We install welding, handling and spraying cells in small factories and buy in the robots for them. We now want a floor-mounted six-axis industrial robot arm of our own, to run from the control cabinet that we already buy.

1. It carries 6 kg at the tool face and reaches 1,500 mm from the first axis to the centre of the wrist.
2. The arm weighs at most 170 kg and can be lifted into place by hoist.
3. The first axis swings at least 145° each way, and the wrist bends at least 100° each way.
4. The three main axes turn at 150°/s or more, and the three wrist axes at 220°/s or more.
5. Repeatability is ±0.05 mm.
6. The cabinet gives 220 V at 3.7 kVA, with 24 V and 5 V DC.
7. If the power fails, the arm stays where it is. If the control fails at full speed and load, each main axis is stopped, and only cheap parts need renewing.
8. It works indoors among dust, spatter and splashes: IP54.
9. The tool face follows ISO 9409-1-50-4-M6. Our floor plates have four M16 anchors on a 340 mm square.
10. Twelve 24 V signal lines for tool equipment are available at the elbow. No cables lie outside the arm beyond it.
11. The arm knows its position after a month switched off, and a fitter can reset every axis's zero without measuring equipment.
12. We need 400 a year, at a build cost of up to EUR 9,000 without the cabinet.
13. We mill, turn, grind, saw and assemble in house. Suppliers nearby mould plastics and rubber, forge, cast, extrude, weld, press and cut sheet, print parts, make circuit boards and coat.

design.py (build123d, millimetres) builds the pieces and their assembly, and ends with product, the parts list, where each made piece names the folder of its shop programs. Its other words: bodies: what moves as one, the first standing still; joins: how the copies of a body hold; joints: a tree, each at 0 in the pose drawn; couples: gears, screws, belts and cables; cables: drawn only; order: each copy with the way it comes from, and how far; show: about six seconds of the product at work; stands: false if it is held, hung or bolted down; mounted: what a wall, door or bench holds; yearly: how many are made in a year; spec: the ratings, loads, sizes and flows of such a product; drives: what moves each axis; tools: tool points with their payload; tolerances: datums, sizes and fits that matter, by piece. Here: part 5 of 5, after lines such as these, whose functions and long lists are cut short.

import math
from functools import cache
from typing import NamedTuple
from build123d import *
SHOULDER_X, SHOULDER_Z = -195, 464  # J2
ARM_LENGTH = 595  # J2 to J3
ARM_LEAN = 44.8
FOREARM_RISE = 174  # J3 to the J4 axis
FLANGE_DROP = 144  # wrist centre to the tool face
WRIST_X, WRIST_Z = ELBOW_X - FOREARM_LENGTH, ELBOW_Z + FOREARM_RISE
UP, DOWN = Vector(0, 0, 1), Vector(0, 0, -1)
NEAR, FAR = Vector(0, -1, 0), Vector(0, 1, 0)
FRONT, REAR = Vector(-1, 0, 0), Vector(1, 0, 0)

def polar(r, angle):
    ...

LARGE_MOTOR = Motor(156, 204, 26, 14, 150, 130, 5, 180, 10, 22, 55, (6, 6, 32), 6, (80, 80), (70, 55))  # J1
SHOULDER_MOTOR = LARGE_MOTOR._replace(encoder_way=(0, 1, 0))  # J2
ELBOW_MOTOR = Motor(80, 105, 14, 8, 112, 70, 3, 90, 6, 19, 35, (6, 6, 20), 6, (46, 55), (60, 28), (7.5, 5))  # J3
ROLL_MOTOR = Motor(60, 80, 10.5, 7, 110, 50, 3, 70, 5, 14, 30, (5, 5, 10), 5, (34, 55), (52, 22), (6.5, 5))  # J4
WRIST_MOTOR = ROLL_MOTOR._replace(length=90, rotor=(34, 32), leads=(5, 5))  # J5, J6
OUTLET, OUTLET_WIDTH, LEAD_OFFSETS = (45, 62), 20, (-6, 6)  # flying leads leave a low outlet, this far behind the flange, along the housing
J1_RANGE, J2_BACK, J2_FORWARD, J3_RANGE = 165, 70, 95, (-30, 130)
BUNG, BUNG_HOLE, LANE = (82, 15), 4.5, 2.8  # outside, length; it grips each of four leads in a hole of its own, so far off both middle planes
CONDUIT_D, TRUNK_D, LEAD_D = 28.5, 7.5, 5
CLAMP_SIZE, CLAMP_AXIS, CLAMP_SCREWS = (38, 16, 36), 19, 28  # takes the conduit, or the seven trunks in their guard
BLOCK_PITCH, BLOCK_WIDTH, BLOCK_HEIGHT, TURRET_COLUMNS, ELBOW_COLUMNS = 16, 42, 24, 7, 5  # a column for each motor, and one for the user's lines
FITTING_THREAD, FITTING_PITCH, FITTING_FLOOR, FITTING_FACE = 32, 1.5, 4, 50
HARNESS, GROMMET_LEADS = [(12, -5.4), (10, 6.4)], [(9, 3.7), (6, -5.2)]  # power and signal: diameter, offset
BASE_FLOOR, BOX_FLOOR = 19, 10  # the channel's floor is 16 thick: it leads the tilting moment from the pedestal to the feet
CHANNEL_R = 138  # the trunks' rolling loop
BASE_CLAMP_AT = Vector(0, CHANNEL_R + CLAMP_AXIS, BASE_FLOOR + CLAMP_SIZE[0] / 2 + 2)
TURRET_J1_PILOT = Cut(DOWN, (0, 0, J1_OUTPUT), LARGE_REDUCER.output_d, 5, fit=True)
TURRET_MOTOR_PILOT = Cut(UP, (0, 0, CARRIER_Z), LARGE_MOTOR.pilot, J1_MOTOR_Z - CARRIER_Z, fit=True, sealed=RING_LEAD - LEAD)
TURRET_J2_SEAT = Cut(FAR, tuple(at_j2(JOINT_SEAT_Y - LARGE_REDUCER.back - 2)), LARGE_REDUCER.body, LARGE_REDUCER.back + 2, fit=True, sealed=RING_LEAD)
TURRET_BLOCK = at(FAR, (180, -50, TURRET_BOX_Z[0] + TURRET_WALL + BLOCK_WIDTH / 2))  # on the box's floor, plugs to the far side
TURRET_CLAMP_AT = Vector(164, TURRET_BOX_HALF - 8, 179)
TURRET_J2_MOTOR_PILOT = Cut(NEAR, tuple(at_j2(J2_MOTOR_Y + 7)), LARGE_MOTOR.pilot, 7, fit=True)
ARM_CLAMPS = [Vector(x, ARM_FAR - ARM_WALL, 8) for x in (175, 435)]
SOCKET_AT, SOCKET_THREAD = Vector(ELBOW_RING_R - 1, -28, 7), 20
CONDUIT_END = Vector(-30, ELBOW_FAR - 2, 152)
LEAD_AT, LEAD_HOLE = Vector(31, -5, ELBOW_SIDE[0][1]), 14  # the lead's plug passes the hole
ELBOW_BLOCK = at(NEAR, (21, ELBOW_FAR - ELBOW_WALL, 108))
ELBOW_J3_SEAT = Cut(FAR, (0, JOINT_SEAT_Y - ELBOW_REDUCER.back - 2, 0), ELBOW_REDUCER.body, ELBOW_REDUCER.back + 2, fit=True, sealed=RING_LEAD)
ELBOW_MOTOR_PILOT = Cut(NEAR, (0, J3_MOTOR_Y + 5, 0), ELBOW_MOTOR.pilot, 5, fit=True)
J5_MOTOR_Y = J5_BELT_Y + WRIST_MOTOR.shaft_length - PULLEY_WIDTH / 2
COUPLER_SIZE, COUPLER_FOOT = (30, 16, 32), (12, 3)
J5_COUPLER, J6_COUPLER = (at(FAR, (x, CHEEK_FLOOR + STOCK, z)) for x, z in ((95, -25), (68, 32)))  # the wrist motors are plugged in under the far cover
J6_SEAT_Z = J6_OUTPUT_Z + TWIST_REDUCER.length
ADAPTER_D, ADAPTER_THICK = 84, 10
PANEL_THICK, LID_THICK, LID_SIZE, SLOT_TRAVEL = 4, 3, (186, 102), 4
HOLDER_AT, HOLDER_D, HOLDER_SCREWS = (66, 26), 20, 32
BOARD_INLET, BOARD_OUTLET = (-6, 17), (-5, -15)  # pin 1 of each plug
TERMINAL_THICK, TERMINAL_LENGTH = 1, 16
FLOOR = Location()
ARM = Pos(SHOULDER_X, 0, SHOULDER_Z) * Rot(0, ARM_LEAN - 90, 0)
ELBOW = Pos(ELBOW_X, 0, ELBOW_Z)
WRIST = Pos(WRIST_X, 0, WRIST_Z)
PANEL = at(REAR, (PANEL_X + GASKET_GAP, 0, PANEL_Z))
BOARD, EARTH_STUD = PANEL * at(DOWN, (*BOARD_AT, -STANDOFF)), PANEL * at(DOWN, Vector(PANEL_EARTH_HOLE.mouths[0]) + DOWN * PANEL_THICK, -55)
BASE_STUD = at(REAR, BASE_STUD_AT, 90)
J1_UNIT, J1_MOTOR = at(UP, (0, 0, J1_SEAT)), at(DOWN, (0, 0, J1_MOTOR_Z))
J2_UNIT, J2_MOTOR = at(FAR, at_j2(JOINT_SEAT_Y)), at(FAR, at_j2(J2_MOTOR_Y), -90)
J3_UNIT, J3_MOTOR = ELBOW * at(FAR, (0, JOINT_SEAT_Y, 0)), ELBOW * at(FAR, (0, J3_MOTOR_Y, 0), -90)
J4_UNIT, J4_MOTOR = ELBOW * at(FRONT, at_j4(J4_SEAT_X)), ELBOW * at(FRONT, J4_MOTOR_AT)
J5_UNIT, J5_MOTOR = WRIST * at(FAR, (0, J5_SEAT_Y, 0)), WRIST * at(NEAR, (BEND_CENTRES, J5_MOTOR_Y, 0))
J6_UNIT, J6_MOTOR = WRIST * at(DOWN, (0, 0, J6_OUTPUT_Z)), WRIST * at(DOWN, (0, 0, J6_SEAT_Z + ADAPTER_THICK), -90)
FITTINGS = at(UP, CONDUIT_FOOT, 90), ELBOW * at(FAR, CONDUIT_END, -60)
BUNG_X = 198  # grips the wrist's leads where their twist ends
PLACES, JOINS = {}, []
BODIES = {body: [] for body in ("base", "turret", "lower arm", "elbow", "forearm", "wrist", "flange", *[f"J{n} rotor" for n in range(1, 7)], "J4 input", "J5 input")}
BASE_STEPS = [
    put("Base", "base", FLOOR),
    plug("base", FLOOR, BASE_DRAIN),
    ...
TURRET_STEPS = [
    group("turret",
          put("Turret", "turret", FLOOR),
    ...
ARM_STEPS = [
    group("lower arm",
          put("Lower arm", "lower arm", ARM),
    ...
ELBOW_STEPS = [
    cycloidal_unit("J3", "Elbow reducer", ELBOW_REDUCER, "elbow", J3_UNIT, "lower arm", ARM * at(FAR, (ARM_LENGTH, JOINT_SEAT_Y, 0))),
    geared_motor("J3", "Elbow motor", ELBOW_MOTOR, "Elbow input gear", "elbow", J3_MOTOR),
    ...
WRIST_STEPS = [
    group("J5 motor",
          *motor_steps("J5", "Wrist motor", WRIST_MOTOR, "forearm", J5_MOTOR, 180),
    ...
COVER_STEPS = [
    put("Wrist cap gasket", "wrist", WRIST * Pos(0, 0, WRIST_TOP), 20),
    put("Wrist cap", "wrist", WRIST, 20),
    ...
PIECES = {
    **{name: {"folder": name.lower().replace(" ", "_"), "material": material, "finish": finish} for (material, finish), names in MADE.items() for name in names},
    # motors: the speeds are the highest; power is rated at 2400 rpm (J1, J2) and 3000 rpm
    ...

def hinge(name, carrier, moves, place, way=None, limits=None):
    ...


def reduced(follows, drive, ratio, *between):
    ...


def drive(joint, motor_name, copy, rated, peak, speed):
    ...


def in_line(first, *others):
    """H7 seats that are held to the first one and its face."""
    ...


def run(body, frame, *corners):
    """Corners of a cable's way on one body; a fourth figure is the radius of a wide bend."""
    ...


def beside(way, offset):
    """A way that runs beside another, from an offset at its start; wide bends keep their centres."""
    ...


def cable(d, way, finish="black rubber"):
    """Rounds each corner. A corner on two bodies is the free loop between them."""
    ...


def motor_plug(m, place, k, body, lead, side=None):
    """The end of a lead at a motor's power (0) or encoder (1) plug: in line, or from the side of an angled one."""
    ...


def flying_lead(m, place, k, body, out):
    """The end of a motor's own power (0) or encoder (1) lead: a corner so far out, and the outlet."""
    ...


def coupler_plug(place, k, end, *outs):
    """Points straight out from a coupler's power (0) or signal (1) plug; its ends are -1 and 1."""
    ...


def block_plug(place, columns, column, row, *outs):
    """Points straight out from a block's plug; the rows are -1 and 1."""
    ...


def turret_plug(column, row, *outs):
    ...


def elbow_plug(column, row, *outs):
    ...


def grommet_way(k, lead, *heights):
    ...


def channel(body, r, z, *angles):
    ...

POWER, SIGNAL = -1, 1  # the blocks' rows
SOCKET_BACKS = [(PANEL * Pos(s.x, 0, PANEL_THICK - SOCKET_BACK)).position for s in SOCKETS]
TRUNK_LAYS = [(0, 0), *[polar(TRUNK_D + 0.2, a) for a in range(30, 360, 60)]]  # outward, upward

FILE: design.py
LOW_RUN, LOOP_R, LOOP_AT = BASE_FLOOR + CONDUIT_D / 2, 68, polar(CHANNEL_R + 7, 212)
HIGH_RUN = LOW_RUN + 2 * LOOP_R
TURRET_RUN = TURRET_CLAMP_AT.Y - CLAMP_AXIS, TURRET_CLAMP_AT.Z
TRUNK_END = Vector(block_plug(TURRET_BLOCK, TURRET_COLUMNS, 5.5, 0, 0)[0])
J1_LOOP = [*channel("base", CHANNEL_R, BASE_CLAMP_AT.Z, 45, 75, 105), *channel("base", CHANNEL_R, LOW_RUN, 135, 165), *run("base", FLOOR, (*LOOP_AT, LOW_RUN, LOOP_R)),
           *run("turret", FLOOR, (*LOOP_AT, HIGH_RUN, LOOP_R)), *channel("turret", CHANNEL_R - 4, HIGH_RUN, 165, 135, 105), *channel("turret", CHANNEL_R - 8, HIGH_RUN, 72),
           *run("turret", FLOOR, (118, *TURRET_RUN, 60), (TRUNK_END.X, *TURRET_RUN, 36), tuple(TRUNK_END))]
ARM_RUN, CONDUIT_BOW = (ARM_CLAMPS[0].Y - CLAMP_AXIS, ARM_CLAMPS[0].Z), 188  # it bows out over J3's hub, which gives that axis its slack
# It loops across J2's hub: 465 lie between fitting and first clamp, and the arm takes up 435 at its forward stop.
CONDUIT_WAY = [*run("turret", FITTINGS[0], (0, 0, FITTING_FLOOR), (0, 0, 102)), *run(("turret", "lower arm"), ARM, (-51, ARM_RUN[0], -50)),
               *run("lower arm", ARM, (51, ARM_RUN[0], 56), (140, *ARM_RUN), (ARM_LENGTH - 105, *ARM_RUN)),
               *run(("lower arm", "elbow"), ARM, (ARM_LENGTH - 3, CONDUIT_BOW, ARM_RUN[1])), *run("elbow", FITTINGS[1], (0, 0, CONDUIT_BOW - CONDUIT_END.Y), (0, 0, FITTING_FLOOR))]


def trunk(out, up):
    """From a panel socket, round the rolling loop in the base, to the turret's block; the two outer ones carry the signals."""
    back = SOCKET_BACKS[out > 1]
    return cable(TRUNK_D, beside([*J1_LOOP[::-1], ("base", back + FRONT * 70, 40), ("base", back)], (out, 0, up))[::-1])


def harness(k):
    """The two ends of the power (0) or signal (1) cable to the elbow; between its fittings only the conduit round it is drawn"""
    (d, x), row = HARNESS[k], (POWER, SIGNAL)[k]
    low = [*turret_plug(2 + k, row, 0, 21), *run("turret", FLOOR, (158 + 2 * x, 42 + x, 212), (104 + x, 82 + x, 209), (58, 122 + x, 200)),
           *run("turret", FITTINGS[0], (x, 0, -64), (x, 0, FITTING_FLOOR))]
    high = [*run("elbow", FITTINGS[1], (x, 0, FITTING_FLOOR), (x, 0, -84)), *elbow_plug(4, row, 55, 0)]
    return [cable(d, low), cable(d, high)]


def j6_lead(k):
    """From the motor through the stub's grommet, which grips it, and round a flat spiral to the coupler; the spiral opens and closes as J5 turns."""
    x, level, start = LEAD_OFFSETS[k], PLUG_LEVELS[k], 180 * (1 - k)
    rise = [(polar(r, start - a)[0], y + (level - PLUG_LEVELS[0]) * a / 150, polar(r, start - a)[1]) for r, a, y in ((11, 39, 75), (20, 83, 85.5))]
    turns = [polar(SPIRAL_R + SPIRAL_PITCH * (a - 135) / 360, start - a) for a in range(135, 630 + start, 30)]
    return cable(LEAD_D, [*flying_lead(WRIST_MOTOR, J6_MOTOR, k, "wrist", -J6_SEAT_Z - ADAPTER_THICK - OUTLET[1])[::-1], *run("wrist", WRIST, (x, 66.5, 0)),
                          *run("forearm", WRIST, *rise, *[(u, level, v) for u, v in turns]), *coupler_plug(J6_COUPLER, k, -1, 0)])


def j5_lead(k):
    """Along the motor into the far cheek, and round to the front of its coupler."""
    turn, plug = coupler_plug(J5_COUPLER, k, -1, 20, 0)
    x, y, z = (WRIST.inverse() * Pos(turn[1])).position
    return cable(LEAD_D, [*flying_lead(WRIST_MOTOR, J5_MOTOR, k, "forearm", y - J5_MOTOR_Y - OUTLET[1])[::-1], *run("forearm", WRIST, (x, y, z + 38)), turn, plug])


def wrist_feed(column, coupler, k):
    """From its power (0) or signal (1) plug on the elbow's block through the J4 sleeve and the bung, to the back of a coupler."""
    y, z = (2 * k - 1) * LANE, math.copysign(LANE, coupler.position.Z)
    lane = [*elbow_plug(column, (POWER, SIGNAL)[k], 0, FEED_OUT[k]), *run("elbow", ELBOW, (FEED_TURN_X + z, y, FOREARM_RISE + z))]
    reach = 132 + 5 * k - coupler.position.X - COUPLER_SIZE[0] / 2
    return cable(LEAD_D, [*lane, *run("forearm", WRIST, (BUNG_X + BUNG[1], y, z), (184 + 4 * k, y, z)), *coupler_plug(coupler, k, 1, reach, 0)])


# Four leads of torsion cable, good for 360 degrees a metre, lie loose from the elbow's block through the acetal J4 sleeve to the bung: 550 for 180 degrees each way.
FEED_OUT, FEED_TURN_X = (28, 19), -5  # power and signal leads rise so far before the block, and turn into J4's axis here
SPIRAL_R, SPIRAL_PITCH, PLUG_LEVELS = 24, 5.5, (87, 94)
USER_PLUG = Vector(block_plug(ELBOW_BLOCK, ELBOW_COLUMNS, 4, SIGNAL, 0)[0]) + Vector(5, 0, -7)  # its lead leaves beside the harness

# Electrics. Drivers, brake outputs and the two-channel stop circuit, which cuts the drives and drops the brakes, stand in the cabinet.
#   Motor rail: six three-phase outputs, 220 V, at the power socket; the rated current is a third of the peak.
#     axis     peak   cores      socket   blocks   at the motor
#     J1, J2   24 A   1.5 mm2    40 A     26 A     M23 plug, 28 A
#     J3       13 A   0.75 mm2   16 A     26 A     its own leads, plugged into the elbow's block
#     J4        8 A   0.5 mm2    16 A     26 A     its own leads, plugged into the elbow's block
#     J5, J6    5 A   0.34 mm2   16 A     26 A     their own leads, plugged into an 8.5 A coupler each
#   Brake rail: 24 V, 0.9 A (J1, J2), 0.5 A (J3), 0.3 A (J4 to J6), one output each, on 0.25 mm2 in each motor's power lead.
#   Encoder rail: 5 V, 0.1 A each, shared over two pairs, with an RS-485 pair to each driver. Signal socket, encoder trunk, M17 plugs (J1, J2) or the motors' own leads.
#   Backup rail: 3.6 V cell, 0.2 mA, through the battery board's 50 mA fuse and diode; behind the signal socket its six branches join the user trunk, and its return the encoder trunk.
#   User lines: twelve, 24 V, 0.25 A, from the signal socket to the socket behind the elbow.
#   Earth: power socket to the studs on the connector plate and in the base, and to each motor in its power lead, which earths the link that it sits on.
#     The lower arm has no motor; the harness passes it sheathed, inside a plastic conduit.
#   Seven screened trunks go to the turret's block: J1 (4 cores), J2 (4), J3 and J4 (7), J5 and J6 (7), brakes (12), encoders (18 of 0.14 mm2) and user and backup lines (18 of 0.14 mm2).
#   Two screened cables go on to the elbow's block: power, 12 (21 cores), and signals, 10 (28 cores). The bare cores bundle to 8.5 at most, and to 6.7 in the last.
#   J1 and J2 have the first two columns of the turret's block. The elbow's columns are J3, J5, J6, J4 and the user's, which has no power plug.
#   The cores that fan out from trunks and harness to the plugs are not drawn
CABLES = [
    *[trunk(*lay) for lay in TRUNK_LAYS],
    cable(3.5, [*run("base", FLOOR, *[tuple(SOCKET_BACKS[0] + Vector(x, 8, 26)) for x in (0, -24)]), *run("base", EARTH_STUD, (TERMINAL_LENGTH + 12, 0, 36), (TERMINAL_LENGTH + 12, 0, 2.4), (TERMINAL_LENGTH, 0, 2.4))], "green plastic"),
    cable(3.5, [*run("base", FLOOR, *[tuple(SOCKET_BACKS[0] + Vector(x, -8, 26)) for x in (0, -34)]), *run("base", BASE_STUD, (TERMINAL_LENGTH + 22, 0, -30), (TERMINAL_LENGTH + 22, 0, 2.4), (TERMINAL_LENGTH, 0, 2.4))], "green plastic"),
    *[cable(1.6, [*run("base", PANEL, *[(HOLDER_AT[0] + u, HOLDER_AT[1], z) for z in (PANEL_THICK - 52, -62)]), *run("base", BOARD, *[(BOARD_INLET[0] + v, BOARD_INLET[1], z) for z in (52, 7)])], colour)
      for u, v, colour in ((-3, 0, "red plastic"), (3, 2.5, "black plastic"))],
    cable(4, [*run("base", BOARD, *[(BOARD_OUTLET[0] + 6, BOARD_OUTLET[1], z) for z in (6, 26)]), *run("base", FLOOR, *[tuple(SOCKET_BACKS[1] + Vector(x, 12, -8)) for x in (-25, 0)])]),
    # J1
    cable(GROMMET_LEADS[0][0], [*turret_plug(0, POWER, 0, 30), *run("turret", FLOOR, *grommet_way(0, 0, 204, 305)), *motor_plug(LARGE_MOTOR, J1_MOTOR, 0, "turret", 30, FAR)]),
    cable(GROMMET_LEADS[1][0], [*turret_plug(0, SIGNAL, 0, 14), *run("turret", FLOOR, (98, 22, 198), *grommet_way(0, 1, 200, 290), (83, 56, 330), (83, 56, 416)),
                                *motor_plug(LARGE_MOTOR, J1_MOTOR, 1, "turret", 30, FAR)]),
    # J2
    cable(GROMMET_LEADS[0][0], [*turret_plug(1, POWER, 0, 30), *run("turret", FLOOR, (93, 4, 230), (93, -56, 206), *grommet_way(1, 0, 184, 280),
                                     (-86, -88, 370), (-86, -88, 414), (-110, -92, 440), (-110, -94, 530)), *motor_plug(SHOULDER_MOTOR, J2_MOTOR, 0, "turret", 50, REAR)]),
    cable(GROMMET_LEADS[1][0], [*turret_plug(1, SIGNAL, 0, 32), *run("turret", FLOOR, (106, 6, 169), (106, -52, 175), (82, -92, 198), *grommet_way(1, 1, 200, 280),
                                     (-84, -99, 370), (-84, -99, SHOULDER_Z)), *motor_plug(SHOULDER_MOTOR, J2_MOTOR, 1, "turret", 24)]),
    *harness(0),
    *harness(1),
    cable(CONDUIT_D, CONDUIT_WAY, "black plastic"),
    # J3, J4 and the user's socket
    *[cable(d, [*elbow_plug(0, (POWER, SIGNAL)[k], 0, 102), *flying_lead(ELBOW_MOTOR, J3_MOTOR, k, "elbow", 28)]) for k, d in enumerate(ELBOW_MOTOR.leads)],
    cable(ROLL_MOTOR.leads[1], [*run("elbow", ELBOW, *[(LEAD_AT.X, y, z) for y, z in ((16, 124), (LEAD_AT.Y, 124), (LEAD_AT.Y, 195))]), *flying_lead(ROLL_MOTOR, J4_MOTOR, 1, "elbow", 22)]),
    cable(ROLL_MOTOR.leads[0], [*elbow_plug(3, POWER, 0, 35), *run("elbow", ELBOW, (-10, -19, 186), (-10, 28, 236), (38, 24, 240)), *flying_lead(ROLL_MOTOR, J4_MOTOR, 0, "elbow", 32)]),

    cable(LEAD_D, run("elbow", ELBOW, tuple(USER_PLUG), (USER_PLUG.X, SOCKET_AT.Y, USER_PLUG.Z), (52, SOCKET_AT.Y, SOCKET_AT.Z), tuple(SOCKET_AT + FRONT * 10))),
    # J5 and J6, by their couplers in the far cheek
    *[wrist_feed(column, coupler, k) for column, coupler in ((1, J5_COUPLER), (2, J6_COUPLER)) for k in (0, 1)],
    *[lead(k) for lead in (j5_lead, j6_lead) for k in (0, 1)]]

product = {
    "name": "Six-axis industrial robot arm",
    "yearly": 400,
    "pieces": PIECES,
    "bodies": BODIES,
    "joins": JOINS,
    "joints": [
        hinge("J1", "base", "turret", J1_UNIT, UP, [-J1_RANGE, J1_RANGE]),
        hinge("J2", "turret", "lower arm", J2_UNIT, NEAR, [ARM_LEAN - J2_BACK, ARM_LEAN + J2_FORWARD]),
        hinge("J3", "lower arm", "elbow", J3_UNIT, FAR, list(J3_RANGE)),
        hinge("J4", "elbow", "forearm", J4_UNIT, FRONT, [-180, 180]),
        hinge("J5", "forearm", "wrist", J5_UNIT, FAR, [90 - 115, 90 + 115]),
        hinge("J6", "wrist", "flange", J6_UNIT, DOWN, [-360, 360]),
        hinge("J1 rotor", "turret", "J1 rotor", J1_MOTOR, UP),
        hinge("J2 rotor", "turret", "J2 rotor", J2_MOTOR, NEAR),
        hinge("J3 rotor", "elbow", "J3 rotor", J3_MOTOR, FAR),
        hinge("J4 input", "elbow", "J4 input", J4_UNIT, FRONT),
        hinge("J4 rotor", "elbow", "J4 rotor", J4_MOTOR, FRONT),
        hinge("J5 input", "forearm", "J5 input", J5_UNIT, FAR),
        hinge("J5 rotor", "forearm", "J5 rotor", J5_MOTOR, FAR),
        hinge("J6 rotor", "wrist", "J6 rotor", J6_MOTOR, DOWN)],
    "couples": [
        reduced("J1 rotor", "J1", 120, "Large input gear-1", "Large reducer output-1"),
        reduced("J2 rotor", "J2", 121, "Large input gear-2", "Large reducer output-2"),
        reduced("J3 rotor", "J3", -121, "Elbow input gear-1", "Elbow reducer output-1"),
        reduced("J4 input", "J4", -50, "J4 reducer input-1", "J4 reducer output-1"),
        {"follows": "J4 rotor", "drive": "J4 input", "between": ["Small pulley-1", "J4 pulley-1"], "belt": "J4 belt-1"},
        reduced("J5 input", "J5", -80, "J5 reducer input-1", "J5 reducer output-1"),
        {"follows": "J5 rotor", "drive": "J5 input", "between": ["Small pulley-2", "J5 pulley-1"], "belt": "J5 belt-1"},
        reduced("J6 rotor", "J6", -50, "J6 wave generator-1", "J6 reducer output-1")],
    "drives": [  # rated: the lesser of the reducer's rating and what the motor gives through it, at about 80% (J1 to J3), 55% (J4 and J5, whose seals drag) or 70%
        drive("J1", "Large motor", 1, 580, 1700, 190),
        drive("J2", "Shoulder motor", 1, 580, 1700, 173),
        drive("J3", "Elbow motor", 1, 167, 410, 223),
        drive("J4", "Roll motor", 1, 56, 168, 250),
        drive("J5", "Wrist motor", 1, 34, 74, 270),
        drive("J6", "Wrist motor", 2, 22, 56, 336)],
    "tools": [{"on": "Tool flange-1", "at": (WRIST_X, 0, WRIST_Z - FLANGE_DROP), "payload_kg": 6}],
    "cables": CABLES,
    "tolerances": {  # each motor runs within 0.03 of its cycloidal reducer's axis
        "Turret": in_line(TURRET_J2_SEAT, TURRET_J2_MOTOR_PILOT, TURRET_J1_PILOT, TURRET_MOTOR_PILOT),
        "Elbow housing": in_line(ELBOW_J3_SEAT, ELBOW_MOTOR_PILOT)},
    "order": BASE_STEPS + TURRET_STEPS + ARM_STEPS + ELBOW_STEPS + WRIST_STEPS + COVER_STEPS,
    "show": [
        {"move": {"J1": -60, "J2": 100, "J3": 65, "J5": 35, "J6": 90}, "seconds": 1.6},
        {"move": {"J2": 60, "J3": 60, "J5": 0}, "seconds": 0.8},
        {"move": {"J1": 110, "J2": 65, "J3": 85, "J4": 90, "J5": 120, "J6": -180}, "seconds": 2},
        {"move": {"J1": 0, "J2": 0, "J3": 0, "J4": 0, "J5": 0, "J6": 0}, "seconds": 1.6}],
    "stands": False,
    "mounted": ["Base-1"],
    "spec": {"grams": 170000, "volts": 220, "watts": 3700, "ip": 54, "mates": [["Tool flange-1", "PCD 50"]]}}
